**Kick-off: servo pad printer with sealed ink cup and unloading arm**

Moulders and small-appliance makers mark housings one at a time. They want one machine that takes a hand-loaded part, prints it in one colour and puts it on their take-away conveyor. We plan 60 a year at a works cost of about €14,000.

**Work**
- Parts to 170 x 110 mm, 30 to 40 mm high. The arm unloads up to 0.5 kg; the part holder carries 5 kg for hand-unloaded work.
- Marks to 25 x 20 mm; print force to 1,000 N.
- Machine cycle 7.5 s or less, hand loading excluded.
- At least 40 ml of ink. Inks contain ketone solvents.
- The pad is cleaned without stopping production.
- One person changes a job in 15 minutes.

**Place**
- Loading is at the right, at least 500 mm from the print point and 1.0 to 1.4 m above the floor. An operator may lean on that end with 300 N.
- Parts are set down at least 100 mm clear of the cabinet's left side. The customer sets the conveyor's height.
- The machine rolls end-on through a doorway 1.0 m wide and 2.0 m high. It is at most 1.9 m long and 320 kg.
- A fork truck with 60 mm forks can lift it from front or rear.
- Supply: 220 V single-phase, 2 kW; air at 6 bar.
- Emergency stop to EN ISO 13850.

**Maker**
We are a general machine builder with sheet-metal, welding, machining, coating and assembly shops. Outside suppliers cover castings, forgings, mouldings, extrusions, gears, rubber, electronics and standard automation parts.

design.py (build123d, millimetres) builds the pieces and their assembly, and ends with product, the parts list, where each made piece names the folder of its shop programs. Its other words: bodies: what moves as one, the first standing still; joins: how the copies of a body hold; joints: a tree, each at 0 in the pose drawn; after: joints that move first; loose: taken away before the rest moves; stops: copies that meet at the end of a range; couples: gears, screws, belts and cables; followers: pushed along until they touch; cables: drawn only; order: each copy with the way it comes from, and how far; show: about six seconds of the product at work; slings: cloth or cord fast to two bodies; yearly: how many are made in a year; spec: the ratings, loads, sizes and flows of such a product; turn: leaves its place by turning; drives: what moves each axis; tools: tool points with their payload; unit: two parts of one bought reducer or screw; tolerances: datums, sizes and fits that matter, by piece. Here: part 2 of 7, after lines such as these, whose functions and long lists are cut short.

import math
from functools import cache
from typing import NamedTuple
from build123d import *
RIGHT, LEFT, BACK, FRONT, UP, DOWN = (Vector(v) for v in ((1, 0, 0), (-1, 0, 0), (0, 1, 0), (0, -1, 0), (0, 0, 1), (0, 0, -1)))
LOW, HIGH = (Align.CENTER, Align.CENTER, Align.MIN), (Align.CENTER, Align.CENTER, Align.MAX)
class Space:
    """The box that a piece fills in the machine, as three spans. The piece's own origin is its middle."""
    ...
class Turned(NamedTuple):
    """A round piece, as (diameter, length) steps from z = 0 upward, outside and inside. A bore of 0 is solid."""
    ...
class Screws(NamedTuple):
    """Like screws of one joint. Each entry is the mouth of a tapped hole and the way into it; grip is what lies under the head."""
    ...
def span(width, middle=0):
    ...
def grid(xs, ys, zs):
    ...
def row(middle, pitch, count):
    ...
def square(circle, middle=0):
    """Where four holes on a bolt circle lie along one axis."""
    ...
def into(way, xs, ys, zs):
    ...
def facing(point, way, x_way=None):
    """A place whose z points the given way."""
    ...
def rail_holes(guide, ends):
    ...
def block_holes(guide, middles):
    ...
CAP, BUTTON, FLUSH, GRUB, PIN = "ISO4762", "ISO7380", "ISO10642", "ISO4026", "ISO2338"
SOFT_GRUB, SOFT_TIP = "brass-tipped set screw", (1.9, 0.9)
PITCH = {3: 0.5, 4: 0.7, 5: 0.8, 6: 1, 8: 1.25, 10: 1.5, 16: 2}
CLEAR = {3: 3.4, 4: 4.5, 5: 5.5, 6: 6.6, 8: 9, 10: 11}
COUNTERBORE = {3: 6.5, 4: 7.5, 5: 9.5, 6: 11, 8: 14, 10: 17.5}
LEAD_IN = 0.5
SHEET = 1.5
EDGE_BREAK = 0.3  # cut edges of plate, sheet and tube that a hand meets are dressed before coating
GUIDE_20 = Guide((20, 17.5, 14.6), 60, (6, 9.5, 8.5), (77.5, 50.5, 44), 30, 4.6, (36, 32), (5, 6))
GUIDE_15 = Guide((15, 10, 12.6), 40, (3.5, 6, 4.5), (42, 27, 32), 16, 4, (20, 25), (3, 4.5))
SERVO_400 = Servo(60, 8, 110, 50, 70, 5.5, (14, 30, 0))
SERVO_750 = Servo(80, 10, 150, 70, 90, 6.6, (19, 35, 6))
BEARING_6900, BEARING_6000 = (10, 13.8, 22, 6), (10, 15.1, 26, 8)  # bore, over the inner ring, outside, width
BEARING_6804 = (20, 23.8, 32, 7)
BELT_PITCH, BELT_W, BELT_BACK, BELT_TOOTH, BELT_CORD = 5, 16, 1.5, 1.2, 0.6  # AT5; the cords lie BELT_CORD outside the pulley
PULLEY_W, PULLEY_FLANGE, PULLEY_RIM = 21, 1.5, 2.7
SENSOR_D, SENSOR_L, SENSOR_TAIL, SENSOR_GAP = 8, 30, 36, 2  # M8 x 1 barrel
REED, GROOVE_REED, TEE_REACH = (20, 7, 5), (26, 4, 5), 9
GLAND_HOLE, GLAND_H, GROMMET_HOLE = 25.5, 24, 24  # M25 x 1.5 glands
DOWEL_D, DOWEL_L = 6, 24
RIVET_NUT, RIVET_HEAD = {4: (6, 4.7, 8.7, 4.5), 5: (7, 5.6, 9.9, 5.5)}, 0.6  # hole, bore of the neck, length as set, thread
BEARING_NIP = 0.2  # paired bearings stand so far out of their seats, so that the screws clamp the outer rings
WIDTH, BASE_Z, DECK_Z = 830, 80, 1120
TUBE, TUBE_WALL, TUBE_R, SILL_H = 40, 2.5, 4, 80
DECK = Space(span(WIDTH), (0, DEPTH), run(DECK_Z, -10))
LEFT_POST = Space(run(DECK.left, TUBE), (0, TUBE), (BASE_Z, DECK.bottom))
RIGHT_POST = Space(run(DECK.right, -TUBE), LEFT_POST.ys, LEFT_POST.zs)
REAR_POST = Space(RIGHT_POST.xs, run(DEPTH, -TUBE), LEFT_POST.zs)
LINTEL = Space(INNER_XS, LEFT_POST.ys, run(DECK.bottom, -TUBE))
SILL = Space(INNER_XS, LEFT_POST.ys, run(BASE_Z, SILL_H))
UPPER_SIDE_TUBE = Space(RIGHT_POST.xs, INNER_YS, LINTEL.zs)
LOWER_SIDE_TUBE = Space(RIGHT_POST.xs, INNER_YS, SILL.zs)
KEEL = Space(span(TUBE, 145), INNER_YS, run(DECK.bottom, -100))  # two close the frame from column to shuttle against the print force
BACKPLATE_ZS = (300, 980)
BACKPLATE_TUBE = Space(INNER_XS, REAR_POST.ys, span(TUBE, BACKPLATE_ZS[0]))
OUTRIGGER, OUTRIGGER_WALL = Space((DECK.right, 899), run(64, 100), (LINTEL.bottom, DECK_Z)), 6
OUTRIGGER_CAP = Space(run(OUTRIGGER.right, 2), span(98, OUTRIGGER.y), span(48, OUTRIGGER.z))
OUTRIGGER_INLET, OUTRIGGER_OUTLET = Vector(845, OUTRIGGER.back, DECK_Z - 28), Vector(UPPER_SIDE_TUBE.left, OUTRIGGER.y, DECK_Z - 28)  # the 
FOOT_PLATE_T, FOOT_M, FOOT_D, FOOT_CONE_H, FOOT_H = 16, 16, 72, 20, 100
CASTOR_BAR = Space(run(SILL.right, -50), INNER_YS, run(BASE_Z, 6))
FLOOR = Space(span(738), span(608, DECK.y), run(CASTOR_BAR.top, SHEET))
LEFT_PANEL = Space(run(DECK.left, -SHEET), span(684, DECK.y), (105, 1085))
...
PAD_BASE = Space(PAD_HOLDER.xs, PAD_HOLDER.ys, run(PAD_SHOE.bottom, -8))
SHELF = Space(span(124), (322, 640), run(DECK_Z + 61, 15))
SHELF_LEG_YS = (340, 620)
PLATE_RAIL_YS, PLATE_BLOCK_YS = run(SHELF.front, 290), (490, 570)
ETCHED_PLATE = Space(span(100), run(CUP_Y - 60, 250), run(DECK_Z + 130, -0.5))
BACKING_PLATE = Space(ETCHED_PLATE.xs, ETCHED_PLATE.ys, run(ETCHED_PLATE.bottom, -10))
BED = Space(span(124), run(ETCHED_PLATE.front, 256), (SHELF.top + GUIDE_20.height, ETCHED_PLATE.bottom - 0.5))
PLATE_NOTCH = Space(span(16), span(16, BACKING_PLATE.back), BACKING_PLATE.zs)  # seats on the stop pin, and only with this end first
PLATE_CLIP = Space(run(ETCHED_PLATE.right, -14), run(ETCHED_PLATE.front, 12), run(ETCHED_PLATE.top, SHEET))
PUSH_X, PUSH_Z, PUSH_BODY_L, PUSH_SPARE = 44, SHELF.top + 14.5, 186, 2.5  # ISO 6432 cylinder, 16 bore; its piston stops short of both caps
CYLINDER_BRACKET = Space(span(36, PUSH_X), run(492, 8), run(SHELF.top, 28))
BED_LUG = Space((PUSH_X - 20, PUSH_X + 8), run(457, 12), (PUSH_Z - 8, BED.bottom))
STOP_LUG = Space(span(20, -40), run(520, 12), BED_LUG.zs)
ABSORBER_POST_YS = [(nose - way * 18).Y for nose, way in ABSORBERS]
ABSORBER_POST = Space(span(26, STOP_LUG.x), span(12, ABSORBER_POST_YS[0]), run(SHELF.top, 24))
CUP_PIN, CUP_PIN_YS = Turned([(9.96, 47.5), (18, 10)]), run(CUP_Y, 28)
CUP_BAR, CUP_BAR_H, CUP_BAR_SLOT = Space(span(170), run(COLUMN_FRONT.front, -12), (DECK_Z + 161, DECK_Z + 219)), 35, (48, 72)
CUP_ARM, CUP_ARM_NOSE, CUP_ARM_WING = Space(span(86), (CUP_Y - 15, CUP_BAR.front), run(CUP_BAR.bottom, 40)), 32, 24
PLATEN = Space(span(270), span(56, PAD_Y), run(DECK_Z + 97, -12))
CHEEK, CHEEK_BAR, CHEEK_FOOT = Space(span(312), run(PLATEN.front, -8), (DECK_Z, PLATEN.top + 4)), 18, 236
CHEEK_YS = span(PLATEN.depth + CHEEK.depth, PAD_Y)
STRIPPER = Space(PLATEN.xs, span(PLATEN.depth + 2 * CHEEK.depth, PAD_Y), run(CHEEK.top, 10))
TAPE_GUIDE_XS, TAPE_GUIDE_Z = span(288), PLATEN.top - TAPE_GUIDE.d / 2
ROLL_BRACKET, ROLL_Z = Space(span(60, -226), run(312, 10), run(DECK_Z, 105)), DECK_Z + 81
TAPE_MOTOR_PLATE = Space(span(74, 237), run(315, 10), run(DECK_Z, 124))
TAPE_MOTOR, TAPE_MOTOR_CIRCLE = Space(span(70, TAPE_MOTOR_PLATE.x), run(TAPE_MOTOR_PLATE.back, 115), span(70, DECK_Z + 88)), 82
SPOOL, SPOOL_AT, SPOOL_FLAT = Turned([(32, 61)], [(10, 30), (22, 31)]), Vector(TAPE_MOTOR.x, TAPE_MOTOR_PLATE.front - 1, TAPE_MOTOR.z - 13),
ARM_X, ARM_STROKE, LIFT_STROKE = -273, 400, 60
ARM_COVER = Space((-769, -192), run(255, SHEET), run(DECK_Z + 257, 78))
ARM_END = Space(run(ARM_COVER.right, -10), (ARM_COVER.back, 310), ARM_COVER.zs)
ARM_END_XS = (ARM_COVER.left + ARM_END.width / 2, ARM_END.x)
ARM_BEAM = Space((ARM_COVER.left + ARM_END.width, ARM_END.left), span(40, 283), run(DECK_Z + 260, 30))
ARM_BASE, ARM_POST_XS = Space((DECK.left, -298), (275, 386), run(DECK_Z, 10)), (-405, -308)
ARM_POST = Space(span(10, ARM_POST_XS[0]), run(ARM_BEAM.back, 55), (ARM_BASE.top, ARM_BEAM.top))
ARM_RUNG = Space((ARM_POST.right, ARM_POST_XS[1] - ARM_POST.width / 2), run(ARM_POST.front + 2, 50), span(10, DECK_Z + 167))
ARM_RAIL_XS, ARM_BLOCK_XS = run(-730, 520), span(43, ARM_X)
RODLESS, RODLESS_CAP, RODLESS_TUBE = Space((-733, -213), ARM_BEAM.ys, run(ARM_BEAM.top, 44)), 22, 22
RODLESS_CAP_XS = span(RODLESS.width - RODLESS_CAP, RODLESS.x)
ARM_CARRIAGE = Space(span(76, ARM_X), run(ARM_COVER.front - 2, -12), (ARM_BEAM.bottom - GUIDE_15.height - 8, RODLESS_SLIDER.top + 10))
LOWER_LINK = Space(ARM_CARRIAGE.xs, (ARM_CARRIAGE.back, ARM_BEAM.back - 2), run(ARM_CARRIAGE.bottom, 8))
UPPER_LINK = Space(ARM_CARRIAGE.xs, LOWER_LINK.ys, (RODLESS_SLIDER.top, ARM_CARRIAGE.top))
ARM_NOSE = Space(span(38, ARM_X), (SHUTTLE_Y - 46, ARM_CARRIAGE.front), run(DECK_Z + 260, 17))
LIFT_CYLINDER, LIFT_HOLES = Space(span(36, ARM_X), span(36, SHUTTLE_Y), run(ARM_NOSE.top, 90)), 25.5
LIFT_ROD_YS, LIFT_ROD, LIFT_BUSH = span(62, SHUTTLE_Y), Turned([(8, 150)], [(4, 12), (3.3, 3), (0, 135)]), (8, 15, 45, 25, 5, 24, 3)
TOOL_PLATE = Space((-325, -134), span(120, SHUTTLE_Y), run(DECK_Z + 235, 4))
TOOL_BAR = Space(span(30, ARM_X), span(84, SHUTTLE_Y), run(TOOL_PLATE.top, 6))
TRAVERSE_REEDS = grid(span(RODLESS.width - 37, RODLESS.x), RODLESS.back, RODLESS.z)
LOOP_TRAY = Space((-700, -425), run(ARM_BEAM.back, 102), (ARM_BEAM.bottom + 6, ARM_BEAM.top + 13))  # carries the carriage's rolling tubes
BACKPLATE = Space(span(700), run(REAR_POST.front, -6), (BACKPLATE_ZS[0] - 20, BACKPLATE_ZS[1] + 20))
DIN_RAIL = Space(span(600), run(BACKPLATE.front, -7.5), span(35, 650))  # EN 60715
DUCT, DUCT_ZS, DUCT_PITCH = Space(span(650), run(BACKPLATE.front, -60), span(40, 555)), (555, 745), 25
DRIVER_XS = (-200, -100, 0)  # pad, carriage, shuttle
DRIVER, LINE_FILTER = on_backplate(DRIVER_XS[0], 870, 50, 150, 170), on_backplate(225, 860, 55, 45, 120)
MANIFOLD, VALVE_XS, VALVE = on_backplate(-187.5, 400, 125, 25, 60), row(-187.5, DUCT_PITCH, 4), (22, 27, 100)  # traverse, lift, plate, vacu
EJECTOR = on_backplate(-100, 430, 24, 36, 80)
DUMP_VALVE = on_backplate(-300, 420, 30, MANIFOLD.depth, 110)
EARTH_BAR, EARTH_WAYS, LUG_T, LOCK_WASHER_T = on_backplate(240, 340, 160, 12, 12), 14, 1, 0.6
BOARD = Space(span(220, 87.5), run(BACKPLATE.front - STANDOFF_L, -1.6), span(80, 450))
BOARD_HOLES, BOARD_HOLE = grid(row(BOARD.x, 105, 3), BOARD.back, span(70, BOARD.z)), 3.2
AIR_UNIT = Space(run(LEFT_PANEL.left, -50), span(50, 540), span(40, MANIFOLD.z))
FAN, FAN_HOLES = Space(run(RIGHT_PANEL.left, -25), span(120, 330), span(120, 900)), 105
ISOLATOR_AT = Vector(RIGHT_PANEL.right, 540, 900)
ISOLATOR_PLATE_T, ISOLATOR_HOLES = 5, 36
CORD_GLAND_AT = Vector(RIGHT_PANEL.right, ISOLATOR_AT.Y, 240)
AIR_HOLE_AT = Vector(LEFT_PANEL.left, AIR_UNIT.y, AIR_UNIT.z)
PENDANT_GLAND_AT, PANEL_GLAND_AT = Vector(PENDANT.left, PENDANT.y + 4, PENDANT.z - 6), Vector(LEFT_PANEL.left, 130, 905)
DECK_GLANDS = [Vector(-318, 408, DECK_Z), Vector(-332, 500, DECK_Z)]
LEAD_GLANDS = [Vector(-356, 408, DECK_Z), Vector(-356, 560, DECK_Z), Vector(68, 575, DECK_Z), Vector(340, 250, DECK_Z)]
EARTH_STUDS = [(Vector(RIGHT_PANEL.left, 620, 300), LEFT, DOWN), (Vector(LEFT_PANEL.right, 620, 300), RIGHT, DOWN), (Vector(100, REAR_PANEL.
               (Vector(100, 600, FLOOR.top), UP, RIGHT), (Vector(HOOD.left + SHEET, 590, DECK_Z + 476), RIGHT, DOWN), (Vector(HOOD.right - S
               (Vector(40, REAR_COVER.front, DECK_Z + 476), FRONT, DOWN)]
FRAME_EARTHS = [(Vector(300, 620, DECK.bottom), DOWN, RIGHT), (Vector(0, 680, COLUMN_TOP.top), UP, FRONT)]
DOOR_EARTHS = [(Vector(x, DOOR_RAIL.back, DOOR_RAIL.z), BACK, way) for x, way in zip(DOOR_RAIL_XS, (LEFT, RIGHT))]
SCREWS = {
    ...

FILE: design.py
    "Drive guard screw": Screws(BUTTON, 3, 12, DRIVE_CAP.width, into(LEFT, DRIVE_CAP.left, span(60, DRIVE_GUARD.y), DRIVE_GUARD.z)),
    "Gearbox screw": Screws(CAP, 5, 16, 7.5, into(BACK, square(GEARBOX_CIRCLE, PULLEY_X), GEARBOX_PLATE.back, square(GEARBOX_CIRCLE, BELT_Z))),
    "Shuttle motor screw": Screws(CAP, 5, 16, SERVO_400.flange_t, into(FRONT, square(SERVO_400.circle, PULLEY_X), GEARBOX_PLATE.back + GEARBOX_L, square(SERVO_400.circle, BELT_Z))),
    "Belt tension screw": Screws(CAP, 5, 16, 7.5, into(RIGHT, FORK.left, BELT_Y, span(20, BELT_Z))),
    "Slider screw": Screws(CAP, 5, 12, 7, into(DOWN, block_holes(GUIDE_20, SHUTTLE_BLOCK_XS), span(GUIDE_20.pattern[1], SHUTTLE_Y), SLIDER.bottom)),
    "Belt clamp screw": Screws(CAP, 3, 12, 5.2, into(DOWN, row(0, 40, 3), span(22, BELT_Y), BELT_CLAMP.top)),
    "Shuttle cover screw": Screws(FLUSH, 4, 16, SHUTTLE_COVER.height, into(DOWN, (IDLER_END.x, DRIVE_END.x), span(36, SHUTTLE_Y), IDLER_END.top)),
    "Table screw": Screws(CAP, 5, 16, 7, into(DOWN, span(84), SLIDER_WING_YS, SLIDER.top)),
    "Nest screw": Screws(CAP, 5, 30, 19, into(DOWN, span(176), SHUTTLE_Y, TABLE.top)),

    "Column screw": Screws(CAP, 10, 25, DECK.height, into(UP, (-COLUMN_FOOT.x, COLUMN_FOOT.x), row(COLUMN_FOOT.y, 62, 3), DECK_Z)),
    "Head beam screw": Screws(CAP, 10, 25, HEAD_BEAM.bottom - COLUMN_TOP.bottom, into(UP, HEAD_BEAM_XS, row(590, 80, 3), HEAD_BEAM.bottom)),
    "Head rail screw": Screws(CAP, 5, 16, 9, into(DOWN, HEAD_BEAM_XS, rail_holes(GUIDE_20, HEAD_RAIL_YS), HEAD_BEAM.top)),
    "Tie plate screw": Screws(CAP, 8, 20, 6, into(BACK, HEAD_BEAM_XS, HEAD_BEAM.front, span(24, HEAD_BEAM.top - 36))),
    "Motor deck screw": Screws(CAP, 8, 25, MOTOR_DECK.height, into(DOWN, HEAD_BEAM_XS, (515, 665), HEAD_BEAM.top)),
    "Drive block screw": Screws(CAP, 6, 25, MOTOR_DECK.height, into(UP, span(44, FEED_X), span(60, DRIVE_BLOCK.y), MOTOR_DECK.top)),
    "Stop block screw": Screws(CAP, 6, 20, MOTOR_DECK.height, into(UP, span(34, STOP_BLOCK.x), STOP_BLOCK.y, MOTOR_DECK.top)),
    "Limit bracket screw": Screws(CAP, 4, 16, 7.5, into(BACK, span(18, LIMIT_BRACKET.x), TIE_PLATE.back, LIMIT_BRACKET.z)),
    "Bearing cap screw": Screws(CAP, 4, 16, BEARING_CAP.depth + BEARING_NIP, into(BACK, span(34, FEED_X), DRIVE_BLOCK.front, span(34, FEED_Z))),
    "Carriage motor screw": Screws(CAP, 5, 16, SERVO_400.flange_t, into(FRONT, square(SERVO_400.circle, FEED_X), DRIVE_BLOCK.back, square(SERVO_400.circle, FEED_Z))),
    "Carriage nut screw": Screws(CAP, 5, 20, NUT_FLANGE_T, into(FRONT, square(FEED_NUT_CIRCLE, FEED_X), NUT_BRACKET.back, square(FEED_NUT_CIRCLE, FEED_Z))),
    "Nut bracket screw": Screws(CAP, 5, 50, NUT_BRACKET.height, into(DOWN, span(42, FEED_X), span(16, NUT_BRACKET.y), BRIDGE.top)),
    "Hood screw": Screws(BUTTON, 4, 8, SHEET, [entry for x, way in zip(TIE_PLATE.xs, (RIGHT, LEFT)) for entry in into(way, x, (TIE_PLATE.y, 480, 685), MOTOR_DECK.z)]
                         + into(FRONT, (-COLUMN_SIDE.x, COLUMN_SIDE.x), HOOD.back, span(300, COLUMN_SIDE.z)) + into(FRONT, span(160), HOOD.back, MOTOR_DECK.z)),
    "Hood top screw": Screws(BUTTON, 4, 10, SHEET, into(DOWN, HOOD.left + HOOD_TOP_LIP / 2, row(390, 270, 3), HOOD.top - SHEET)),

    "Bridge screw": Screws(CAP, 5, 16, 10.5, into(DOWN, [v for x in HEAD_BEAM_XS for v in span(GUIDE_20.pattern[1], x)], block_holes(GUIDE_20, HEAD_BLOCK_YS), BRIDGE.bottom)),
    "Home flag screw": Screws(CAP, FLAG_M, 8, 0, [(point, UP) for point in CARRIAGE_FLAGS]),
    "Chain screw": Screws(CAP, 4, 10, CHAIN_BRACKET_T, into(FRONT, CHAIN_X, CARRIAGE_WEB.back, (CHAIN_BRACKET.top - 24, CHAIN_BRACKET.top - 8))
                          + into(UP, span(16, CHAIN_X), CHAIN_MOVING_END.y, CHAIN_MOVING_END.bottom) + into(DOWN, span(16, CHAIN_X), CHAIN_FIXED_END.y, CHAIN_FIXED_END.top)),
    "Belt guard screw": Screws(BUTTON, 4, 8, SHEET, [(point + UP * GUARD_POST_L, DOWN) for point in GUARD_POSTS]),
    "Web top screw": Screws(CAP, 6, 20, 9, into(DOWN, row(0, 55, 3), CARRIAGE_WEB.y, BRIDGE.bottom) + into(DOWN, span(28), CARRIAGE_POST.y, BRIDGE.bottom)),
    "Web foot screw": Screws(CAP, 6, 20, 9, into(UP, row(0, 55, 3), CARRIAGE_WEB.y, GUIDE_PLATE.top) + into(UP, span(20), POST_FOOT.y, GUIDE_PLATE.top)),
    "Post screw": Screws(CAP, 4, 10, POST_LAP - POST_EDGE[1], into(BACK, span(CARRIAGE_POST.width - POST_EDGE[0]), POST_FOOT.front, (CARRIAGE_POST.bottom + POST_FOOT.top) / 2)),
    "Bearing housing screw": Screws(CAP, 5, 20, 10, into(DOWN, square(HOUSING_CIRCLE), square(HOUSING_CIRCLE, PAD_Y), BRIDGE.bottom)),
    "Pad motor screw": Screws(CAP, 6, 35, SERVO_750.flange_t + BRIDGE.height, into(UP, square(SERVO_750.circle), square(SERVO_750.circle, PAD_MOTOR_Y), BRIDGE.top)),
    "Pad nut screw": Screws(CAP, 5, 20, NUT_FLANGE_T, into(DOWN, square(PAD_NUT_CIRCLE), square(PAD_NUT_CIRCLE, PAD_Y), PAD_NUT_Z)),
    "Pad bush screw": Screws(CAP, 5, 12, 2.8, into(UP, [v for x in ROD_XS for v in square(PAD_BUSH[5], x)], square(PAD_BUSH[5], PAD_Y), GUIDE_PLATE.bottom)),
    "Guide rod screw": Screws(CAP, 6, 16, 4, into(UP, ROD_XS, PAD_Y, CROSS_PLATE.top - ROD_RECESS)),
    "Ram foot screw": Screws(CAP, 4, 12, 5, into(UP, square(RAM_FOOT_CIRCLE), square(RAM_FOOT_CIRCLE, PAD_Y), CROSS_PLATE.top)),
    "Stem top screw": Screws(FLUSH, 5, 16, ADJUSTER_SLIDE.height - DOVETAIL_H - STEM_SEAT[2], into(DOWN, 0, PAD_Y, ADJUSTER_SLIDE.bottom + STEM_SEAT[2])),
    "Stem foot screw": Screws(CAP, 5, 16, 5, into(UP, 0, PAD_Y, PAD_HOLDER.top - STEM_SEAT[2])),
    "Pad stop screw": Screws(BUTTON, 4, 8, PAD_STOP[2], into(FRONT, 0, PAD_HOLDER.back, PAD_HOLDER.bottom + 9.5)),
    "Pad base screw": Screws(CAP, 5, 10, 3, into(DOWN, 0, PAD_Y, PAD_BASE.top)),

    "Shelf leg screw": Screws(CAP, 8, 25, DECK.height, into(UP, span(90), SHELF_LEG_YS, DECK_Z)),
    "Shelf screw": Screws(CAP, 8, 20, 6.5, into(DOWN, span(90), SHELF_LEG_YS, SHELF.bottom)),
    "Plate rail screw": Screws(CAP, 5, 20, 9, into(DOWN, 0, rail_holes(GUIDE_20, PLATE_RAIL_YS), SHELF.top)),
    "Bed screw": Screws(CAP, 5, 12, 7, into(DOWN, span(GUIDE_20.pattern[1]), block_holes(GUIDE_20, PLATE_BLOCK_YS), BED.bottom)),
    "Bed lug screw": Screws(CAP, 4, 16, 8, into(DOWN, (BED_LUG.left + 3.5, BED_LUG.left + 12), BED_LUG.y, BED.bottom) + into(DOWN, span(12, STOP_LUG.x), STOP_LUG.y, BED.bottom)),
    "Cylinder bracket screw": Screws(CAP, 4, 25, SHELF.height, into(UP, span(26, PUSH_X), CYLINDER_BRACKET.y, SHELF.top) + into(UP, span(17, ABSORBER_POST.x), ABSORBER_POST_YS, SHELF.top)),
    "Plate clip screw": Screws(BUTTON, 4, 8, SHEET + ETCHED_PLATE.height, into(DOWN, (-PLATE_CLIP.x, PLATE_CLIP.x), PLATE_CLIP.y, BACKING_PLATE.top)),
    "Cup bar screw": Screws(CAP, 6, 12, 5, into(BACK, span(140), COLUMN_FRONT.front, CUP_BAR.top - CUP_BAR_H / 2)),
    "Cup arm screw": Screws(CAP, 8, 35, CUP_ARM_WING, into(BACK, span(64), CUP_BAR.front, CUP_ARM.bottom + 9)),

    "Platen screw": Screws(CAP, 5, 16, CHEEK.depth, into(BACK, row(0, 100, 3), PLATEN.front, PLATEN.z) + into(FRONT, row(0, 100, 3), PLATEN.back, PLATEN.z)),
    "Tape guide screw": Screws(CAP, 4, 16, CHEEK.depth, into(BACK, TAPE_GUIDE_XS, PLATEN.front, TAPE_GUIDE_Z) + into(FRONT, TAPE_GUIDE_XS, PLATEN.back, TAPE_GUIDE_Z)),
    "Cheek screw": Screws(CAP, 4, 20, DECK.height, into(UP, span(200), CHEEK_YS, DECK_Z)),
    "Stripper screw": Screws(BUTTON, 4, 20, STRIPPER.height, into(DOWN, span(170), CHEEK_YS, CHEEK.top)),
    "Tape bracket screw": Screws(CAP, 5, 20, DECK.height, [entry for plate in (ROLL_BRACKET, TAPE_MOTOR_PLATE) for entry in into(UP, span(44, plate.x), plate.y, DECK_Z)]),
    "Roll spindle screw": Screws(CAP, 6, 20, ROLL_BRACKET.depth, into(FRONT, ROLL_BRACKET.x, ROLL_BRACKET.front, ROLL_Z)),
    "Tape motor screw": Screws(CAP, 5, 12, 4.5, into(BACK, square(TAPE_MOTOR_CIRCLE, TAPE_MOTOR.x), TAPE_MOTOR.front, square(TAPE_MOTOR_CIRCLE, TAPE_MOTOR.z))),

    "Arm base screw": Screws(CAP, 8, 20, ARM_BASE.height, into(DOWN, (-362, -328), span(86, ARM_BASE.y), DECK_Z)),
    "Arm post screw": Screws(CAP, 5, 16, 4.5, into(UP, ARM_POST_XS, row(ARM_POST.y, 20, 3), ARM_BASE.top)),
    "Arm rung screw": Screws(CAP, 5, 20, ARM_POST.width, into(RIGHT, ARM_RUNG.left, span(36, ARM_RUNG.y), ARM_RUNG.z) + into(LEFT, ARM_RUNG.right, span(36, ARM_RUNG.y), ARM_RUNG.z)),
    "Arm beam screw": Screws(CAP, 5, 50, ARM_BEAM.depth, into(BACK, ARM_POST_XS, ARM_BEAM.back, (ARM_BEAM.bottom + 12.5, ARM_BEAM.top - 5))),
    "Arm end screw": Screws(CAP, 6, 20, ARM_END.width, into(RIGHT, ARM_BEAM.left, span(20, ARM_BEAM.y), ARM_BEAM.z) + into(LEFT, ARM_BEAM.right, span(20, ARM_BEAM.y), ARM_BEAM.z)),
    "Arm cover screw": Screws(BUTTON, 4, 8, SHEET, into(BACK, ARM_END_XS, ARM_COVER.back, span(50, ARM_COVER.z)) + into(FRONT, span(230, LOOP_TRAY.x), ARM_BEAM.back, ARM_BEAM.z)),
    "Arm rail screw": Screws(CAP, 3, 10, 5.5, into(UP, rail_holes(GUIDE_15, ARM_RAIL_XS), ARM_BEAM.y, ARM_BEAM.bottom)),
    "Traverse cylinder screw": Screws(CAP, 4, 20, 13, into(DOWN, RODLESS_CAP_XS, span(28, RODLESS.y), ARM_BEAM.top)),
    "Lower link screw": Screws(CAP, 3, 8, 4.5, into(UP, block_holes(GUIDE_15, ARM_BLOCK_XS), span(GUIDE_15.pattern[1], ARM_BEAM.y), LOWER_LINK.top)),
    "Upper link screw": Screws(CAP, 4, 12, 5.5, into(DOWN, span(36, ARM_X), span(24, RODLESS.y), UPPER_LINK.bottom)),
    "Arm carriage screw": Screws(CAP, 4, 20, ARM_CARRIAGE.depth, into(BACK, span(48, ARM_X), ARM_CARRIAGE.back, (LOWER_LINK.z, UPPER_LINK.z))),
    "Arm nose screw": Screws(CAP, 6, 20, 5.5, into(FRONT, span(20, ARM_X), ARM_NOSE.back, ARM_NOSE.z)),
    "Lift cylinder screw": Screws(CAP, 4, 20, 12, into(UP, span(LIFT_HOLES, ARM_X), span(LIFT_HOLES, SHUTTLE_Y), ARM_NOSE.top)),
    "Lift bush screw": Screws(CAP, 3, 8, 1.8, into(UP, square(LIFT_BUSH[5], ARM_X), [v for y in LIFT_ROD_YS for v in square(LIFT_BUSH[5], y)], ARM_NOSE.bottom)),
    "Lift rod screw": Screws(CAP, 4, 20, TOOL_PLATE.height + TOOL_BAR.height, into(UP, ARM_X, LIFT_ROD_YS, TOOL_BAR.top)),
    "Piston rod screw": Screws(CAP, 5, 20, TOOL_PLATE.height + TOOL_BAR.height, into(UP, ARM_X, SHUTTLE_Y, TOOL_BAR.top)),
    "Reed switch screw": Screws(CAP, 3, 10, REED[2], [(point, FRONT) for point in TRAVERSE_REEDS]),

    "Backplate screw": Screws(BUTTON, 5, 16, BACKPLATE.depth, into(BACK, row(0, 330, 3), BACKPLATE.back, BACKPLATE_ZS)),

    "DIN rail screw": Screws(BUTTON, 4, 8, 1, into(BACK, row(0, 290, 3), BACKPLATE.front, DIN_RAIL.z)),
    "Duct screw": Screws(BUTTON, 4, 8, 2, into(BACK, row(0, 300, 3), BACKPLATE.front, DUCT_ZS)),
    "Driver screw": Screws(CAP, 4, 10, 4, [entry for device, xs in ((DRIVER, DRIVER_XS), *[(other, other.x) for other in (LINE_FILTER, EJECTOR, DUMP_VALVE)])
                                           for entry in into(BACK, xs, BACKPLATE.front, span(device.height - 10, device.z))]),
    "Manifold screw": Screws(CAP, 4, 30, MANIFOLD.depth, into(BACK, span(113, MANIFOLD.x), BACKPLATE.front, span(44, MANIFOLD.z))),
    "Earth bar screw": Screws(CAP, 5, 20, EARTH_BAR.depth, into(BACK, span(EARTH_BAR.width - 16, EARTH_BAR.x), BACKPLATE.front, EARTH_BAR.z)),
    "Earth screw": Screws(BUTTON, 5, 10, LUG_T + LOCK_WASHER_T, [(point, -way) for point, way, _ in FRAME_EARTHS]),
    "Door earth screw": Screws(BUTTON, 5, 12, LUG_T + LOCK_WASHER_T, [(point, -way) for point, way, _ in DOOR_EARTHS]),
    "Panel earth screw": Screws(BUTTON, 5, 10, SHEET, [(point, way) for point, way, _ in EARTH_STUDS]),
    "Board screw": Screws(CAP, 3, 6, BOARD.depth, [(point, BACK) for point in BOARD_HOLES]),
    "Air unit screw": Screws(BUTTON, 4, 8, SHEET, into(LEFT, AIR_UNIT.right, span(34, AIR_UNIT.y), AIR_UNIT.z)),
    "Fan screw": Screws(BUTTON, 4, 8, SHEET, into(LEFT, FAN.right, span(FAN_HOLES, FAN.y), span(FAN_HOLES, FAN.z))),
    "Isolator screw": Screws(BUTTON, 4, 12, ISOLATOR_PLATE_T + SHEET, into(LEFT, RIGHT_PANEL.left, span(ISOLATOR_HOLES, ISOLATOR_AT.Y), span(ISOLATOR_HOLES, ISOLATOR_AT.Z))),
}

# The head's plates are clocked true and screwed tight; then each pair is reamed together for two dowels
DOWELS = {
    "beams": into(UP, HEAD_BEAM_XS, span(120, 590), HEAD_BEAM.bottom),
    "motor deck": into(DOWN, HEAD_BEAM_XS, 490, HEAD_BEAM.top),
    "drive block": [(Vector(x, y, MOTOR_DECK.top), UP) for x, y in zip(span(44, FEED_X), span(30, DRIVE_BLOCK.y))],
    "tie plate": into(BACK, HEAD_BEAM_XS, HEAD_BEAM.front, HEAD_BEAM.top - 10),
    "web": [entry for z, way in zip(CARRIAGE_WEB.zs, (UP, DOWN)) for entry in into(way, (-38, 70), CARRIAGE_WEB.y, z)],
}
HEAD_DOWELS = Screws(PIN, DOWEL_D, 20, 10, sum(DOWELS.values(), []))

# Set screws: each entry is where the tip bears, and grip is the length of the tapped hole behind it.
FLANK = DOVETAIL_NECK - DOVETAIL_PLAY + (DOVETAIL_H + SOFT_TIP[0]) / 2 / math.tan(math.radians(DOVETAIL_ANGLE))  # where a brass tip meets a dovetail's flank
SCREWS |= {
    "Swivel set screw": Screws(GRUB, 6, 20, 20, into(BACK, 0, PAD_Y - RAM_NECK / 2, ADJUSTER.z)),
    "Adjuster set screw": Screws(SOFT_GRUB, 4, 12, 15, into(BACK, span(28), PAD_Y - FLANK, ADJUSTER.bottom - DOVETAIL_H / 2) + into(LEFT, FLANK, PAD_Y + 13, PAD_HOLDER.bottom + DOVETAIL_H / 2)),
    "Register screw": Screws(GRUB, 5, 12, 12, into(RIGHT, BACKING_PLATE.left, (355, 575), BACKING_PLATE.z - 0.5)),  # the plate is clamped against the two; they square the image by 1 degree either way
    "Spool set screw": Screws(GRUB, 4, 12, 13, into(DOWN, SPOOL_AT.X, SPOOL_AT.Y - 4.5, SPOOL_AT.Z + SPOOL_FLAT)),
    "Ram set screw": Screws(GRUB, 3, 3, 3, into(FRONT, 0, PAD_Y + RAM.inside[0][0] / 2, RAM_Z + 7)),
    "Nut housing set screw": Screws(GRUB, 5, 8, 8, into(FRONT, 0, PAD_Y + NUT_HOUSING.inside[0][0] / 2, NUT_HOUSING_Z + 8)),
    "Tension lock screw": Screws(GRUB, 5, 12, FORK.left - IDLER_END.left, into(RIGHT, FORK.left, BELT_Y, BELT_Z)),
    "Pulley set screw": Screws(GRUB, 4, 6, 14, into(LEFT, PULLEY_X + GEARBOX_SHAFT[0] / 2 + 2, BELT_Y, BELT_Z) + into(LEFT, SERVO_750.shaft[0] / 2 + 2, PAD_MOTOR_Y, PAD_PULLEY_Z + PULLEY_W / 2)
                               + into(LEFT, PAD_SCREW.outside[-1][0] / 2 + 2, PAD_Y, PAD_PULLEY_Z + PULLEY_W / 2)
                               + into(DOWN, IDLER_X, FORK.front + AXLE_LAND + AXLE_NECK[1] / 2, BELT_Z + AXLE_NECK[0] / 2)),
}
PLATE_SPINDLE, PLATE_SPINDLE_TIPS = Turned([(5, 22), (7, 54), (9, 10)]), grid(BACKING_PLATE.right, (365, 440), BACKING_PLATE.z - 0.5)  # M5
PLATE_STOP_AT, PLATE_STOP_L = Vector(0, PLATE_NOTCH.front + DOWEL_D / 2, BED.bottom), 20
THUMB_SCREW = (5, 20, 16, 8)  # thread, length, head, its height
THUMB_SCREWS = [(Vector(0, y, CUP_ARM.top - 10), way) for y, way in zip(CUP_PIN_YS, (FRONT, LEFT))]
SHUTTLE_BUFFERS = into(LEFT, PROFILE.left, SHUTTLE_Y, SHUTTLE_BUFFER_Z) + into(RIGHT, PROFILE.right, SHUTTLE_Y, SHUTTLE_BUFFER_Z)
HEAD_BUFFERS = into(FRONT, STOP_BLOCK.x, TIE_PLATE.back, BRIDGE.z) + into(BACK, STOP_BLOCK.x, STOP_BLOCK.front, BRIDGE.z)

# Screws that go into rivet nuts, because the wall is too thin to tap, and the copy that holds each nut.
RIVETED = {
    "Side panel screw": [post for post in ("Left post-1", "Rear post-2", "Right post-1", "Rear post-1", "Rear post-2", "Rear post-1") for _ in PANEL_SCREW_ZS],
    "Catch screw": ["Sill-1", "Sill-1", "Lintel-1", "Lintel-1"] * 2,
    "Bolt screw": ["Door stile-1"] * 4,
    "Hood top screw": ["Left hood side-1"] * 3,
    "Outer castor screw": ["Lower side tube-2"] * 4 + ["Lower side tube-1"] * 4,
    "Door pivot screw": ["Sill-1", "Lintel-1"] * 2,
    "Stay screw": ["Lintel-1", "Lintel-1", "Door rail-2", "Door rail-4", "Loop tray-1"],
    "Door earth screw": ["Door rail-1", "Door rail-3"],
    "Hook screw": ["Left post-1"] * 2,
    "Backplate screw": ["Backplate tube-1", "Backplate tube-2"] * 3,
}
RIVET_NUTS = {m: [(*entry, host) for name, hosts in RIVETED.items() if SCREWS[name].m == m for entry, host in zip(SCREWS[name].entries, hosts)] for m in RIVET_NUT}


# ================================================================ features
def boss(piece, space, mode=Mode.ADD):
    """A block given in the machine's frame, on the piece being built."""
    with Locations(space.at - piece.at):
        Box(*space.size, mode=mode)


def pocket(piece, space, axis, radius):
    """A pocket or window with round corners along the axis."""
    with BuildPart() as room:
        boss(piece, space)
        fillet(room.edges().filter_by(axis), radius)
    add(room.part, mode=Mode.SUBTRACT)


def bore(origin, points, way, d, depth, lead_in=False):
    """Holes from points of the machine's frame, in a piece whose origin lies at origin."""
    with Locations(*[facing(Vector(point) - origin, way) for point in points]):
        Cylinder(d / 2, depth, align=LOW, mode=Mode.SUBTRACT)
        if lead_in:
            Cone(d / 2 + LEAD_IN, d / 2, LEAD_IN, align=LOW, mode=Mode.SUBTRACT)


def crossing(piece, screws, start, end):
    """The screws whose axes run in the piece between start and end, as [(way, where it enters, where it leaves, mouths)]."""
    found = {}
    for point, way in screws.entries:
        to_middle, half = (piece.at - point).dot(way), abs(Vector(piece.size).dot(way)) / 2
        beside = piece.at - point - way * to_middle
        if all(abs(v) < s / 2 for v, s in zip(beside, piece.size)) and min(end, to_middle + half) - max(start, to_middle - half) > 0.1:
            found.setdefault((tuple(way), round(to_middle - half, 3), round(to_middle + half, 3)), []).append(point)
    return [(Vector(way), enters, leaves, points) for (way, enters, leaves), points in found.items()]


def tapped(piece, *names, wall=None):
    """Tapped holes for the named screws: through a wall or a thin piece, else blind with the tap drill running on."""
    for screws in (SCREWS[name] for name in names):
        pitch = PITCH[screws.m]
        thread = math.ceil(screws.length - screws.grip + 1.5 * pitch)
        for way, _, leaves, points in crossing(piece, screws, 0, 1):
            if wall or leaves < thread + 3 * pitch + screws.m / 2:
                bore(piece.at, points, way, screws.m, wall or leaves)
            else:
                bore(piece.at, points, way, screws.m, thread)
                bore(piece.at, points, way, round(screws.m - pitch, 1), thread + 3 * pitch)


def clearance(piece, *names, sunk=True):
    """Clearance holes for the named screws, counterbored where the head lies inside the piece."""
    for screws in (SCREWS[name] for name in names):
        for way, enters, _, points in crossing(piece, screws, -screws.grip, 0):
            seats = [point - way * screws.grip for point in points]
            bore(piece.at, seats, way, CLEAR[screws.m], screws.grip)
            if screws.standard == FLUSH:
                with Locations(*[facing(seat - piece.at, way) for seat in seats]):
                    Cone(1.15 * screws.m, 0, 1.15 * screws.m, align=LOW, mode=Mode.SUBTRACT)
            elif sunk and enters < -screws.grip - 0.1:
                bore(piece.at, seats, -way, COUNTERBORE[screws.m], -screws.grip - enters)


def dowel_holes(piece):
    """Reamed holes for the head's dowels: right through the piece they are driven from, and blind in the one behind it."""
    pins, depth = HEAD_DOWELS, HEAD_DOWELS.length - HEAD_DOWELS.grip + 3
    for way, enters, _, points in crossing(piece, pins, -pins.grip, 0):
        bore(piece.at, [point + way * enters for point in points], way, pins.m, -enters, lead_in=True)
    for way, _, _, points in crossing(piece, pins, 1, 2):
        bore(piece.at, points, way, pins.m, depth, lead_in=True)
        with Locations(*[facing(point + way * depth - piece.at, way) for point in points]):  # the drill's point
            Cone(pins.m / 2, 0, 0.3 * pins.m, align=LOW, mode=Mode.SUBTRACT)


def rivet_holes(piece, *names, wall=TUBE_WALL):
    """Holes for the named screws' rivet nuts, countersunk so that the heads lie flush."""
    for screws in (SCREWS[name] for name in names):
        r = RIVET_NUT[screws.m][0] / 2
        for way, _, _, points in crossing(piece, screws, 0, 1):
            bore(piece.at, points, way, 2 * r, wall)
            with Locations(*[facing(point - piece.at, way) for point in points]):
                Cone(r + RIVET_HEAD, r, RIVET_HEAD, align=LOW, mode=Mode.SUBTRACT)


def set_screw_holes(origin, name):
    screws = SCREWS[name]
    for tip, way in screws.entries:
        bore(origin, [tip + way * 3], -way, screws.m, screws.grip + 3)


def half_section(shape):
    """The sketch that a turned piece is revolved from, with a lead-in at both ends."""
    def steps(rows):
        ends = [sum(length for _, length in rows[:k]) for k in range(len(rows) + 1)]
        return [(d / 2, z) for k, (d, _) in enumerate(rows) for z in ends[k:k + 2]]

    with BuildSketch(Plane.XZ) as section:
        Polygon(*steps(shape.outside), *steps(shape.inside or [(0, shape.length)])[::-1], align=None)
        for end in (0, -1):
            corners = section.vertices().group_by(Axis.Y)[end].sort_by(Axis.X)
            if corners[-1].X - corners[0].X > 3 * LEAD_IN:
                chamfer([corner for corner in corners if corner.X > 0], LEAD_IN)
    return section.sketch


def tube_section(plane, width, height, wall=TUBE_WALL, radius=TUBE_R):
    with BuildSketch(plane) as section:
        RectangleRounded(width, height, radius)
        RectangleRounded(width - 2 * wall, height - 2 * wall, radius - wall, mode=Mode.SUBTRACT)
    return section.sketch


def dovetail(plane, play=0):
    """A dovetail that widens along the plane's y; the tongue is smaller than the slot by the play."""
    flank = 1 / math.tan(math.radians(DOVETAIL_ANGLE))
    neck, height = DOVETAIL_NECK - play, DOVETAIL_H - play
    with BuildSketch(plane) as section:
        Polygon((-neck, 0), (neck, 0), (neck + height * flank, height), (-neck - height * flank, height), align=None)
    return section.sketch


def folded(plane, corners, thickness):
    """The section of a bent sheet, from the corners of its middle line. The inside radius is one thickness."""
    with BuildSketch(plane) as section:
        with BuildLine():
            FilletPolyline(*corners, radius=1.5 * thickness)
        trace(line_width=thickness)
    return section.sketch


def break_edges(piece, axis):
    """Breaks the edges round the first and the last face along the axis: both sides of a plate, or both ends of a sawn length."""
    first, *_, last = piece.faces().sort_by(axis)
    chamfer(first.edges() + last.edges(), EDGE_BREAK)


def break_rim(sheet, thickness):
    """Breaks both edges of a folded sheet's cut faces, which are one thickness wide."""
    rim = [edge for face in sheet.faces() if face.area < thickness * face.outer_wire().length / 2 for edge in face.edges()]
    chamfer([edge for edge in rim if rim.count(edge) == 1], EDGE_BREAK)


def vent_slots(plane, length, count, columns=1):
    with BuildSketch(plane) as slots:
        with GridLocations(length + 10, 12, columns, count):
            SlotOverall(length, 6)
    return slots.sketch


def pulley_radius(teeth):
    return teeth * BELT_PITCH / (2 * math.pi) - BELT_CORD


# ================================================================ cabinet
def make_left_post():
    with BuildPart() as post:
        extrude(tube_section(Plane.XY, TUBE, TUBE), LEFT_POST.height / 2, both=True)
        rivet_holes(LEFT_POST, "Side panel screw", "Hook screw")
    return post.part


def make_right_post():
    with BuildPart() as post:
        extrude(tube_section(Plane.XY, TUBE, TUBE), RIGHT_POST.height / 2, both=True)
        rivet_holes(RIGHT_POST, "Side panel screw")
    return post.part


def make_rear_post():
    with BuildPart() as post:
        extrude(tube_section(Plane.XY, TUBE, TUBE), REAR_POST.height / 2, both=True)
        rivet_holes(REAR_POST, "Side panel screw")
    return post.part


def make_lintel():
    with BuildPart() as tube:
        extrude(tube_section(Plane.YZ, TUBE, TUBE), LINTEL.width / 2, both=True)
        bore(LINTEL.at, [(BOLT_CASE.x, BOLT_CASE.y, LINTEL.bottom)], UP, BOLT_HOLE, TUBE_WALL)
        rivet_holes(LINTEL, "Door pivot screw", "Catch screw", "Stay screw")
    return tube.part


def make_sill():
    with BuildPart() as tube:
        extrude(tube_section(Plane.YZ, TUBE, SILL_H), SILL.width / 2, both=True)
        break_edges(tube, Axis.X)
        bore(SILL.at, [(BOLT_CASE.x, BOLT_CASE.y, SILL.top)], DOWN, BOLT_HOLE, TUBE_WALL)
        rivet_holes(SILL, "Door pivot screw", "Catch screw")
    return tube.part


def make_rear_sill():
    with BuildPart() as tube:
        extrude(tube_section(Plane.YZ, TUBE, SILL_H), SILL.width / 2, both=True)
    return tube.part


def make_cross_tube():
    with BuildPart() as tube:
        extrude(tube_section(Plane.YZ, TUBE, TUBE), LINTEL.width / 2, both=True)
    return tube.part


def make_keel():
    with BuildPart() as tube:
        extrude(tube_section(Plane.XZ, KEEL.width, KEEL.height), KEEL.depth / 2, both=True)
    return tube.part


def make_backplate_tube():
    with BuildPart() as tube:
        extrude(tube_section(Plane.YZ, TUBE, TUBE), BACKPLATE_TUBE.width / 2, both=True)
        rivet_holes(BACKPLATE_TUBE, "Backplate screw")
    return tube.part


def make_upper_side_tube():
    with BuildPart() as tube:
        extrude(tube_section(Plane.XZ, TUBE, TUBE), UPPER_SIDE_TUBE.depth / 2, both=True)
    return tube.part


def make_outrigger_side_tube():
    with BuildPart() as tube:
        add(make_upper_side_tube())
        bore(UPPER_SIDE_TUBE.at, [OUTRIGGER_OUTLET], RIGHT, GROMMET_HOLE, TUBE)
    return tube.part


def make_lower_side_tube():
    with BuildPart() as tube:
        extrude(tube_section(Plane.XZ, TUBE, SILL_H), LOWER_SIDE_TUBE.depth / 2, both=True)
        rivet_holes(LOWER_SIDE_TUBE, "Outer castor screw")
    return tube.part


def make_outrigger():
    with BuildPart() as tube:
        extrude(tube_section(Plane.YZ, OUTRIGGER.depth, OUTRIGGER.height, OUTRIGGER_WALL, OUTRIGGER_WALL + 1), OUTRIGGER.width / 2, both=True)
        break_edges(tube, Axis.X)
        bore(OUTRIGGER.at, [OUTRIGGER_INLET], FRONT, GROMMET_HOLE, OUTRIGGER_WALL)
        tapped(OUTRIGGER, "Profile screw", wall=OUTRIGGER_WALL)
    return tube.part


def make_outrigger_cap():
    with BuildPart() as cap:
        Box(*OUTRIGGER_CAP.size)
        fillet(cap.edges().filter_by(Axis.X), OUTRIGGER_WALL)
    return cap.part


def make_deck():
    with BuildPart() as deck:
        Box(*DECK.size)
        fillet(deck.edges().filter_by(Axis.Z), TUBE_R)
        break_edges(deck, Axis.Z)
        bore(DECK.at, DECK_GLANDS + LEAD_GLANDS, DOWN, GLAND_HOLE, DECK.height)
        clearance(DECK, "Column screw", "Shelf leg screw", "Cheek screw", "Tape bracket screw")
        tapped(DECK, "Profile screw", "Arm base screw", "Earth screw")
    return deck.part


def make_foot_plate():
    with BuildPart() as plate:
        Box(TUBE, TUBE, FOOT_PLATE_T, align=HIGH)
        fillet(plate.edges().filter_by(Axis.Z), TUBE_R)
        Hole(FOOT_M / 2)
    return plate.part


def make_castor_bar():
    with BuildPart() as bar:
        Box(*CASTOR_BAR.size)
        break_edges(bar, Axis.Z)
        tapped(CASTOR_BAR, "Castor screw", "Floor screw")
    return bar.part


def make_floor_panel():
    with BuildPart() as panel:
        Box(*FLOOR.size)
        fillet(panel.edges().filter_by(Axis.Z), 8)
        clearance(FLOOR, "Floor screw", "Panel earth screw")
    return panel.part


def make_left_panel():
    with BuildPart() as panel:
        Box(*LEFT_PANEL.size)
        fillet(panel.edges().filter_by(Axis.X), 4)
        break_edges(panel, Axis.X)
        bore(LEFT_PANEL.at, [PANEL_GLAND_AT], RIGHT, GLAND_HOLE, SHEET)
        bore(LEFT_PANEL.at, [AIR_HOLE_AT], RIGHT, 16.5, SHEET)
        clearance(LEFT_PANEL, "Side panel screw", "Air unit screw", "Panel earth screw")
    return panel.part


def make_right_panel():
    with BuildPart() as panel:
        Box(*RIGHT_PANEL.size)
        fillet(panel.edges().filter_by(Axis.X), 4)
        pocket(RIGHT_PANEL, Space(RIGHT_PANEL.xs, span(OUTRIGGER.depth + 12, OUTRIGGER.y), span(OUTRIGGER.height + 12, OUTRIGGER.z)), Axis.X, 6)
        extrude(vent_slots(Plane.YZ.shift_origin((0, FAN.y - RIGHT_PANEL.y, FAN.z - RIGHT_PANEL.z)), 42, 8, 2), SHEET, both=True, mode=Mode.SUBTRACT)
        break_edges(panel, Axis.X)
        bore(RIGHT_PANEL.at, [ISOLATOR_AT], LEFT, BUTTON_HOLE, SHEET)
        bore(RIGHT_PANEL.at, [CORD_GLAND_AT], LEFT, 16.5, SHEET)
        clearance(RIGHT_PANEL, "Side panel screw", "Fan screw", "Isolator screw", "Panel earth screw")
    return panel.part


def make_rear_panel():
    with BuildPart() as panel:
        Box(*REAR_PANEL.size)
        fillet(panel.edges().filter_by(Axis.Y), 4)
        break_edges(panel, Axis.Y)
        clearance(REAR_PANEL, "Side panel screw", "Panel earth screw")
    return panel.part


@cache
def door_leaf():
    """The right door without its lock: a tray with four flanges, open corners and pressed louvres."""
    x, y, z = DOOR.width / 2 - DOOR_T / 2, DOOR.depth / 2, DOOR.height / 2 - DOOR_T / 2
    length, width, height = LOUVRE
    with BuildPart() as hood:  # open along its lower edge; the louvre tool's ends are flat, not rounded
        with BuildSketch(Plane.YZ):
            Polygon((0, width / 2), (-height, -width / 2), (0, -width / 2), align=None)
        extrude(amount=length / 2, both=True)
        with BuildSketch():
            Trapezoid(length, height, 45, rotation=180, align=(Align.CENTER, Align.MIN))
        extrude(amount=width, both=True, mode=Mode.INTERSECT)
    with BuildPart() as outside:  # its lip is broken
        add(hood.part)
        chamfer(outside.faces().sort_by(Axis.Z)[0].edges().sort_by(Axis.Y)[:-1], EDGE_BREAK)
    louvres = [point - DOOR.at for point in grid(LOUVRE_XS, DOOR.front, LOUVRE_ZS)]
    with BuildPart() as door:
        extrude(folded(Plane.XY, [(-x, y), (-x, DOOR_T / 2 - y), (x, DOOR_T / 2 - y), (x, y)], DOOR_T), DOOR.height / 2 - DOOR_CORNER, both=True)
        extrude(folded(Plane.YZ, [(y, -z), (DOOR_T / 2 - y, -z), (DOOR_T / 2 - y, z), (y, z)], DOOR_T), DOOR.width / 2 - DOOR_CORNER, both=True)
        break_rim(door, DOOR_T)
        with Locations(*louvres):
            add(outside.part)
        with Locations(*[point + BACK * DOOR_T for point in louvres]):
            add(hood.part, mode=Mode.SUBTRACT)
        bore(DOOR.at, [(PIVOT_X, PIVOT_Y, DOOR.bottom)], UP, PIVOT_HOLE, DOOR.height)
    return door.part


def make_right_door():
    with BuildPart() as door:
        add(door_leaf())
        with BuildSketch(Plane(LOCK_AT - DOOR.at, x_dir=UP, z_dir=BACK)):
            SlotOverall(*LOCK_CUTOUT[::-1])
        extrude(amount=DOOR_T, mode=Mode.SUBTRACT)
    return door.part


def make_left_door():
    with BuildPart() as door:
        add(door_leaf())
        mirror(about=Plane.YZ, mode=Mode.REPLACE)
    return door.part


def make_door_rail():
    with BuildPart() as tube:
        extrude(tube_section(Plane.YZ, DOOR_TUBE, DOOR_TUBE, DOOR_TUBE_WALL, DOOR_TUBE_R), DOOR_RAIL.width / 2, both=True)
        rivet_holes(DOOR_RAIL, "Door earth screw", wall=DOOR_TUBE_WALL)  # the upper rail's takes the stay
    return tube.part


def make_door_stile():
    with BuildPart() as tube:
        extrude(tube_section(Plane.XY, DOOR_TUBE, DOOR_TUBE, DOOR_TUBE_WALL, DOOR_TUBE_R), STILE.height / 2, both=True)
        rivet_holes(STILE, "Bolt screw", wall=DOOR_TUBE_WALL)
    return tube.part


def make_lock_tongue():
    with BuildPart() as tongue:
        Box(*TONGUE.size)
        fillet(tongue.edges().filter_by(Axis.Y), 5)
        boss(TONGUE, Space(span(8.2, LOCK_AT.X), TONGUE.ys, span(8.2, TONGUE.z)), Mode.SUBTRACT)  # on the barrel's 8 mm square
    return tongue.part


# ================================================================ pendant
def make_pendant_hook():
    y, z = HOOK.depth / 2 - HOOK_T / 2, HOOK_T / 2 - HOOK.height / 2
    with BuildPart() as hook:
        extrude(folded(Plane.YZ, [(y, HOOK.height / 2), (y, z), (-y, z), (-y, z + HOOK_T / 2 + HOOK_LIP)], HOOK_T), HOOK.width, both=True)
        with BuildSketch():
            Polygon(*[(px - HOOK.x, py - HOOK.y) for px, py in HOOK_PLAN], align=None)
        extrude(amount=HOOK.height, both=True, mode=Mode.INTERSECT)
        clearance(HOOK, "Hook screw")
    return hook.part


def make_pendant_box():
    with BuildPart() as box:
        Box(*PENDANT.size)
        fillet(box.edges().filter_by(Axis.Y), PENDANT_R)
        pocket(PENDANT, PENDANT_ROOM, Axis.Y, 11)
        bore(PENDANT.at, [PENDANT_GLAND_AT], RIGHT, GLAND_HOLE, PENDANT_ROOM.left - PENDANT.left)
        tapped(PENDANT, "Pendant screw")
        clearance(PENDANT, "Handle screw", sunk=False)
    return box.part


def make_pendant_rim():
    with BuildPart() as rim:
        Box(*PENDANT_RIM.size)
        fillet(rim.edges().filter_by(Axis.Y), PENDANT_R)
        pocket(PENDANT_RIM, Space(span(176, PENDANT.x), PENDANT_RIM.ys, span(176, PENDANT.z)), Axis.Y, 8)
        clearance(PENDANT_RIM, "Pendant screw")
    return rim.part


def make_pendant_face():
    with BuildPart() as face:
        Box(*PENDANT_FACE.size)
        fillet(face.edges().filter_by(Axis.Y), PENDANT_R - 4)
        pocket(PENDANT_FACE, Space(span(SCREEN_CASE.width + 1, SCREEN.x), PENDANT_FACE.ys, span(SCREEN_CASE.height + 1, SCREEN.z)), Axis.Y, 1)
        bore(PENDANT_FACE.at, BUTTONS, BACK, BUTTON_HOLE, PENDANT_FACE.depth)
        clearance(PENDANT_FACE, "Pendant screw", "Screen screw")
    return face.part


def make_pendant_handle():
    x, z = HANDLE.width / 2, HANDLE.height / 2
    with BuildPart() as handle:
        with BuildSketch(Plane.XZ):
            Polygon((-x, -z), (x, -z), (x, z - HANDLE_BEVEL[1]), (x - HANDLE_BEVEL[0], z), (HANDLE_BEVEL[0] - x, z), (-x, z - HANDLE_BEVEL[1]), align=None)
        extrude(amount=HANDLE.depth / 2, both=True)
        pocket(HANDLE, Space(span(HANDLE_GAP, HANDLE.x), HANDLE.ys, (HANDLE.bottom - 10, HANDLE.top - HANDLE_BAR)), Axis.Y, 3.5)
        tapped(HANDLE, "Handle screw")
    return handle.part


# ================================================================ shuttle
def make_shuttle_profile():
    with BuildPart() as profile:
        with BuildSketch(Plane.YZ):
            Rectangle(PROFILE.depth, PROFILE.height)
            with Locations((0, -PROFILE.height / 2)):
                Polygon(*PROFILE_INSIDE[::-1], align=None, mode=Mode.SUBTRACT)
                Polygon(*PROFILE_CHAMBER, align=None, mode=Mode.SUBTRACT)
                with Locations(*[(y, z) for y in span(PROFILE.depth - PROFILE_GROOVE[0]) for z in PROFILE_GROOVES]):
                    Rectangle(*PROFILE_GROOVE, mode=Mode.SUBTRACT)
        extrude(amount=PROFILE.width / 2, both=True)
        bore(PROFILE.at, SHUTTLE_SENSORS, FRONT, SENSOR_D, 5)
        clearance(PROFILE, "Profile screw")
        tapped(PROFILE, "Shuttle rail screw", "Profile end screw")
    return profile.part


def make_profile_shim():
    with BuildPart() as shim:
        Box(*PROFILE_SHIM.size)
        fillet(shim.edges().filter_by(Axis.Z), 3)
        clearance(PROFILE_SHIM, "Profile screw")
    return shim.part


def make_idler_end_plate():
    with BuildPart() as plate:
        Box(*IDLER_END.size)
        bore(IDLER_END.at, [SHUTTLE_BUFFERS[0][0]], LEFT, 5, IDLER_END.width)
        clearance(IDLER_END, "Profile end screw", "Belt tension screw")
        set_screw_holes(IDLER_END.at, "Tension lock screw")  # it pushes on the fork against the two tension screws
        tapped(IDLER_END, "Shuttle cover screw")
    return plate.part


def make_drive_end_plate():
    with BuildPart() as plate:
        Box(*DRIVE_END.size)
        with BuildSketch(Plane.YZ):  # a slot for each run of the belt
            with Locations(*[(BELT_Y - DRIVE_END.y, z) for z in span(39)]):
                SlotOverall(24, 7)
        extrude(amount=DRIVE_END.width, both=True, mode=Mode.SUBTRACT)
        bore(DRIVE_END.at, [SHUTTLE_BUFFERS[1][0]], RIGHT, 5, DRIVE_END.width)
        clearance(DRIVE_END, "Profile end screw", "Drive plate screw")
        tapped(DRIVE_END, "Shuttle cover screw")
    return plate.part

def make_gearbox_plate():
    with BuildPart() as plate:
        Box(*GEARBOX_PLATE.size)
        bore(GEARBOX_PLATE.at, [(PULLEY_X, GEARBOX_PLATE.back, BELT_Z)], FRONT, GEARBOX_PILOT, GEARBOX_PLATE.depth, lead_in=True)
        clearance(GEARBOX_PLATE, "Gearbox screw")
        tapped(GEARBOX_PLATE, "Drive plate screw", "Drive cap screw")
    return plate.part


def make_pulley_plate():
    with BuildPart() as plate:
        Box(*PULLEY_PLATE.size)
        bore(PULLEY_PLATE.at, [(PULLEY_X, PULLEY_PLATE.back, BELT_Z)], FRONT, BEARING_6804[2], PULLEY_PLATE.depth, lead_in=True)  # 6804 bearing, free to float
        tapped(PULLEY_PLATE, "Drive plate screw", "Drive cap screw")
    return plate.part


def make_drive_front_plate():
    depth, height = DRIVE_FRONT_STEP
    y, z = DRIVE_FRONT.depth / 2, DRIVE_FRONT.height / 2
    upper = [(y, z), (depth - y, z), (depth - y, z - height), (-y, z - height - depth)]
    with BuildPart() as plate:
        with BuildSketch(Plane.YZ):
            Polygon(*upper, *[(a, -b) for a, b in reversed(upper)], align=None)
        extrude(amount=DRIVE_FRONT.width / 2, both=True)
        tapped(DRIVE_FRONT, "Drive plate screw", "Drive cap screw")
    return plate.part


def make_drive_cap():
    with BuildPart() as cap:
        Box(*DRIVE_CAP.size)
        fillet(cap.edges().filter_by(Axis.X), 2)
        clearance(DRIVE_CAP, "Drive cap screw", "Drive guard screw")
    return cap.part


def make_drive_guard():
    with BuildPart() as guard:
        Box(*DRIVE_GUARD.size)
        tapped(DRIVE_GUARD, "Drive guard screw")
    return guard.part


def make_shuttle_cover():
    with BuildPart() as cover:
        Box(*SHUTTLE_COVER.size)
        fillet(cover.edges().filter_by(Axis.X), SHUTTLE_COVER_R)
        break_edges(cover, Axis.X)
        clearance(SHUTTLE_COVER, "Shuttle cover screw")
    return cover.part


def make_idler_fork():
    with BuildPart() as fork:
        Box(*FORK.size)
        pocket(FORK, FORK_GAP, Axis.Z, 4.5)
        bore(FORK.at, [(IDLER_X, FORK.front, BELT_Z)], BACK, BEARING_6900[0], FORK.depth, lead_in=True)
        set_screw_holes(FORK.at, "Pulley set screw")
        tapped(FORK, "Belt tension screw", wall=FORK_GAP.left - FORK.left)
    return fork.part


def make_idler_axle():
    with BuildPart() as axle:
        revolve(half_section(IDLER_AXLE), Axis.Z)  # carries two 6900 bearings
    return axle.part


def make_slider():
    with BuildPart() as slider:
        boss(SLIDER, SLIDER_CORE)
        boss(SLIDER, SLIDER_DECK)
        fillet([edge for edge in slider.edges().filter_by(Axis.Z) if abs(edge.center().X) < SLIDER.width / 2 - 1 and abs(edge.center().Y) < SLIDER_CORE.depth], 7)
        for y in SLIDER_WING_YS:  # the wings reach up past the cover
            boss(SLIDER, Space(SLIDER_DECK.xs, span(SLIDER_WING, y), (SLIDER_DECK.top, SLIDER.top)))
        boss(SLIDER, BELT_CHANNEL, Mode.SUBTRACT)
        bore(SLIDER.at, grid(GLIDE_XS, SHUTTLE_Y, SLIDER_CORE.top), DOWN, *GLIDE_SEAT)
        bore(SLIDER.at, SLIDER_FLAG_HOLES, BACK, 3, SLIDER_WING)
        clearance(SLIDER, "Slider screw", "Belt clamp screw")
        tapped(SLIDER, "Table screw")
    return slider.part


def make_belt_clamp():
    with BuildPart() as clamp:
        Box(*BELT_CLAMP.size)
        with Locations(*grid(row(0, BELT_PITCH, CLAMP_TEETH), 0, BELT_CLAMP.height / 2)):
            Box(CLAMP_GROOVE[0], BELT_CLAMP.depth, CLAMP_GROOVE[1], align=HIGH, mode=Mode.SUBTRACT)
        tapped(BELT_CLAMP, "Belt clamp screw")
    return clamp.part


def make_table():
    with BuildPart() as table:
        Box(*TABLE.size)
        fillet(table.edges().filter_by(Axis.Z), 3)
        bore(TABLE.at, NEST_DOWELS, DOWN, DOWEL_D, TABLE.height, lead_in=True)
        clearance(TABLE, "Table screw")
        tapped(TABLE, "Nest screw")
    return table.part


def make_nest():
    rise = NEST_BEVEL / math.tan(math.radians(NEST_SLOPE))
    with BuildPart() as nest:
        with BuildSketch(Plane.XY.offset(-NEST.height / 2)):
            RectangleRounded(NEST.width, NEST.depth, NEST_R)
        extrude(amount=NEST.height - rise)
        extrude(nest.faces().sort_by(Axis.Z)[-1], rise, taper=NEST_SLOPE)
        pocket(NEST, NEST_POCKET, Axis.Z, NEST_POCKET_R)
        with BuildSketch(Plane.XY.offset(NEST.height / 2)):  # the flared mouth leads the part in
            RectangleRounded(NEST_POCKET.width + 2 * NEST_FLARE, NEST_POCKET.depth + 2 * NEST_FLARE, NEST_POCKET_R + NEST_FLARE)
        extrude(amount=-rise * NEST_FLARE / NEST_BEVEL, taper=NEST_SLOPE, mode=Mode.SUBTRACT)
        bore(NEST.at, NEST_DOWELS, UP, DOWEL_D + 0.2, DOWEL_L / 2 + 1, lead_in=True)
        clearance(NEST, "Nest screw")
    return nest.part


# ================================================================ column and head
def make_column_front():
    with BuildPart() as plate:
        Box(*COLUMN_FRONT.size)
        pocket(COLUMN_FRONT, DOORWAY, Axis.Y, 8)
        break_edges(plate, Axis.Y)
        tapped(COLUMN_FRONT, "Cup bar screw")
    return plate.part
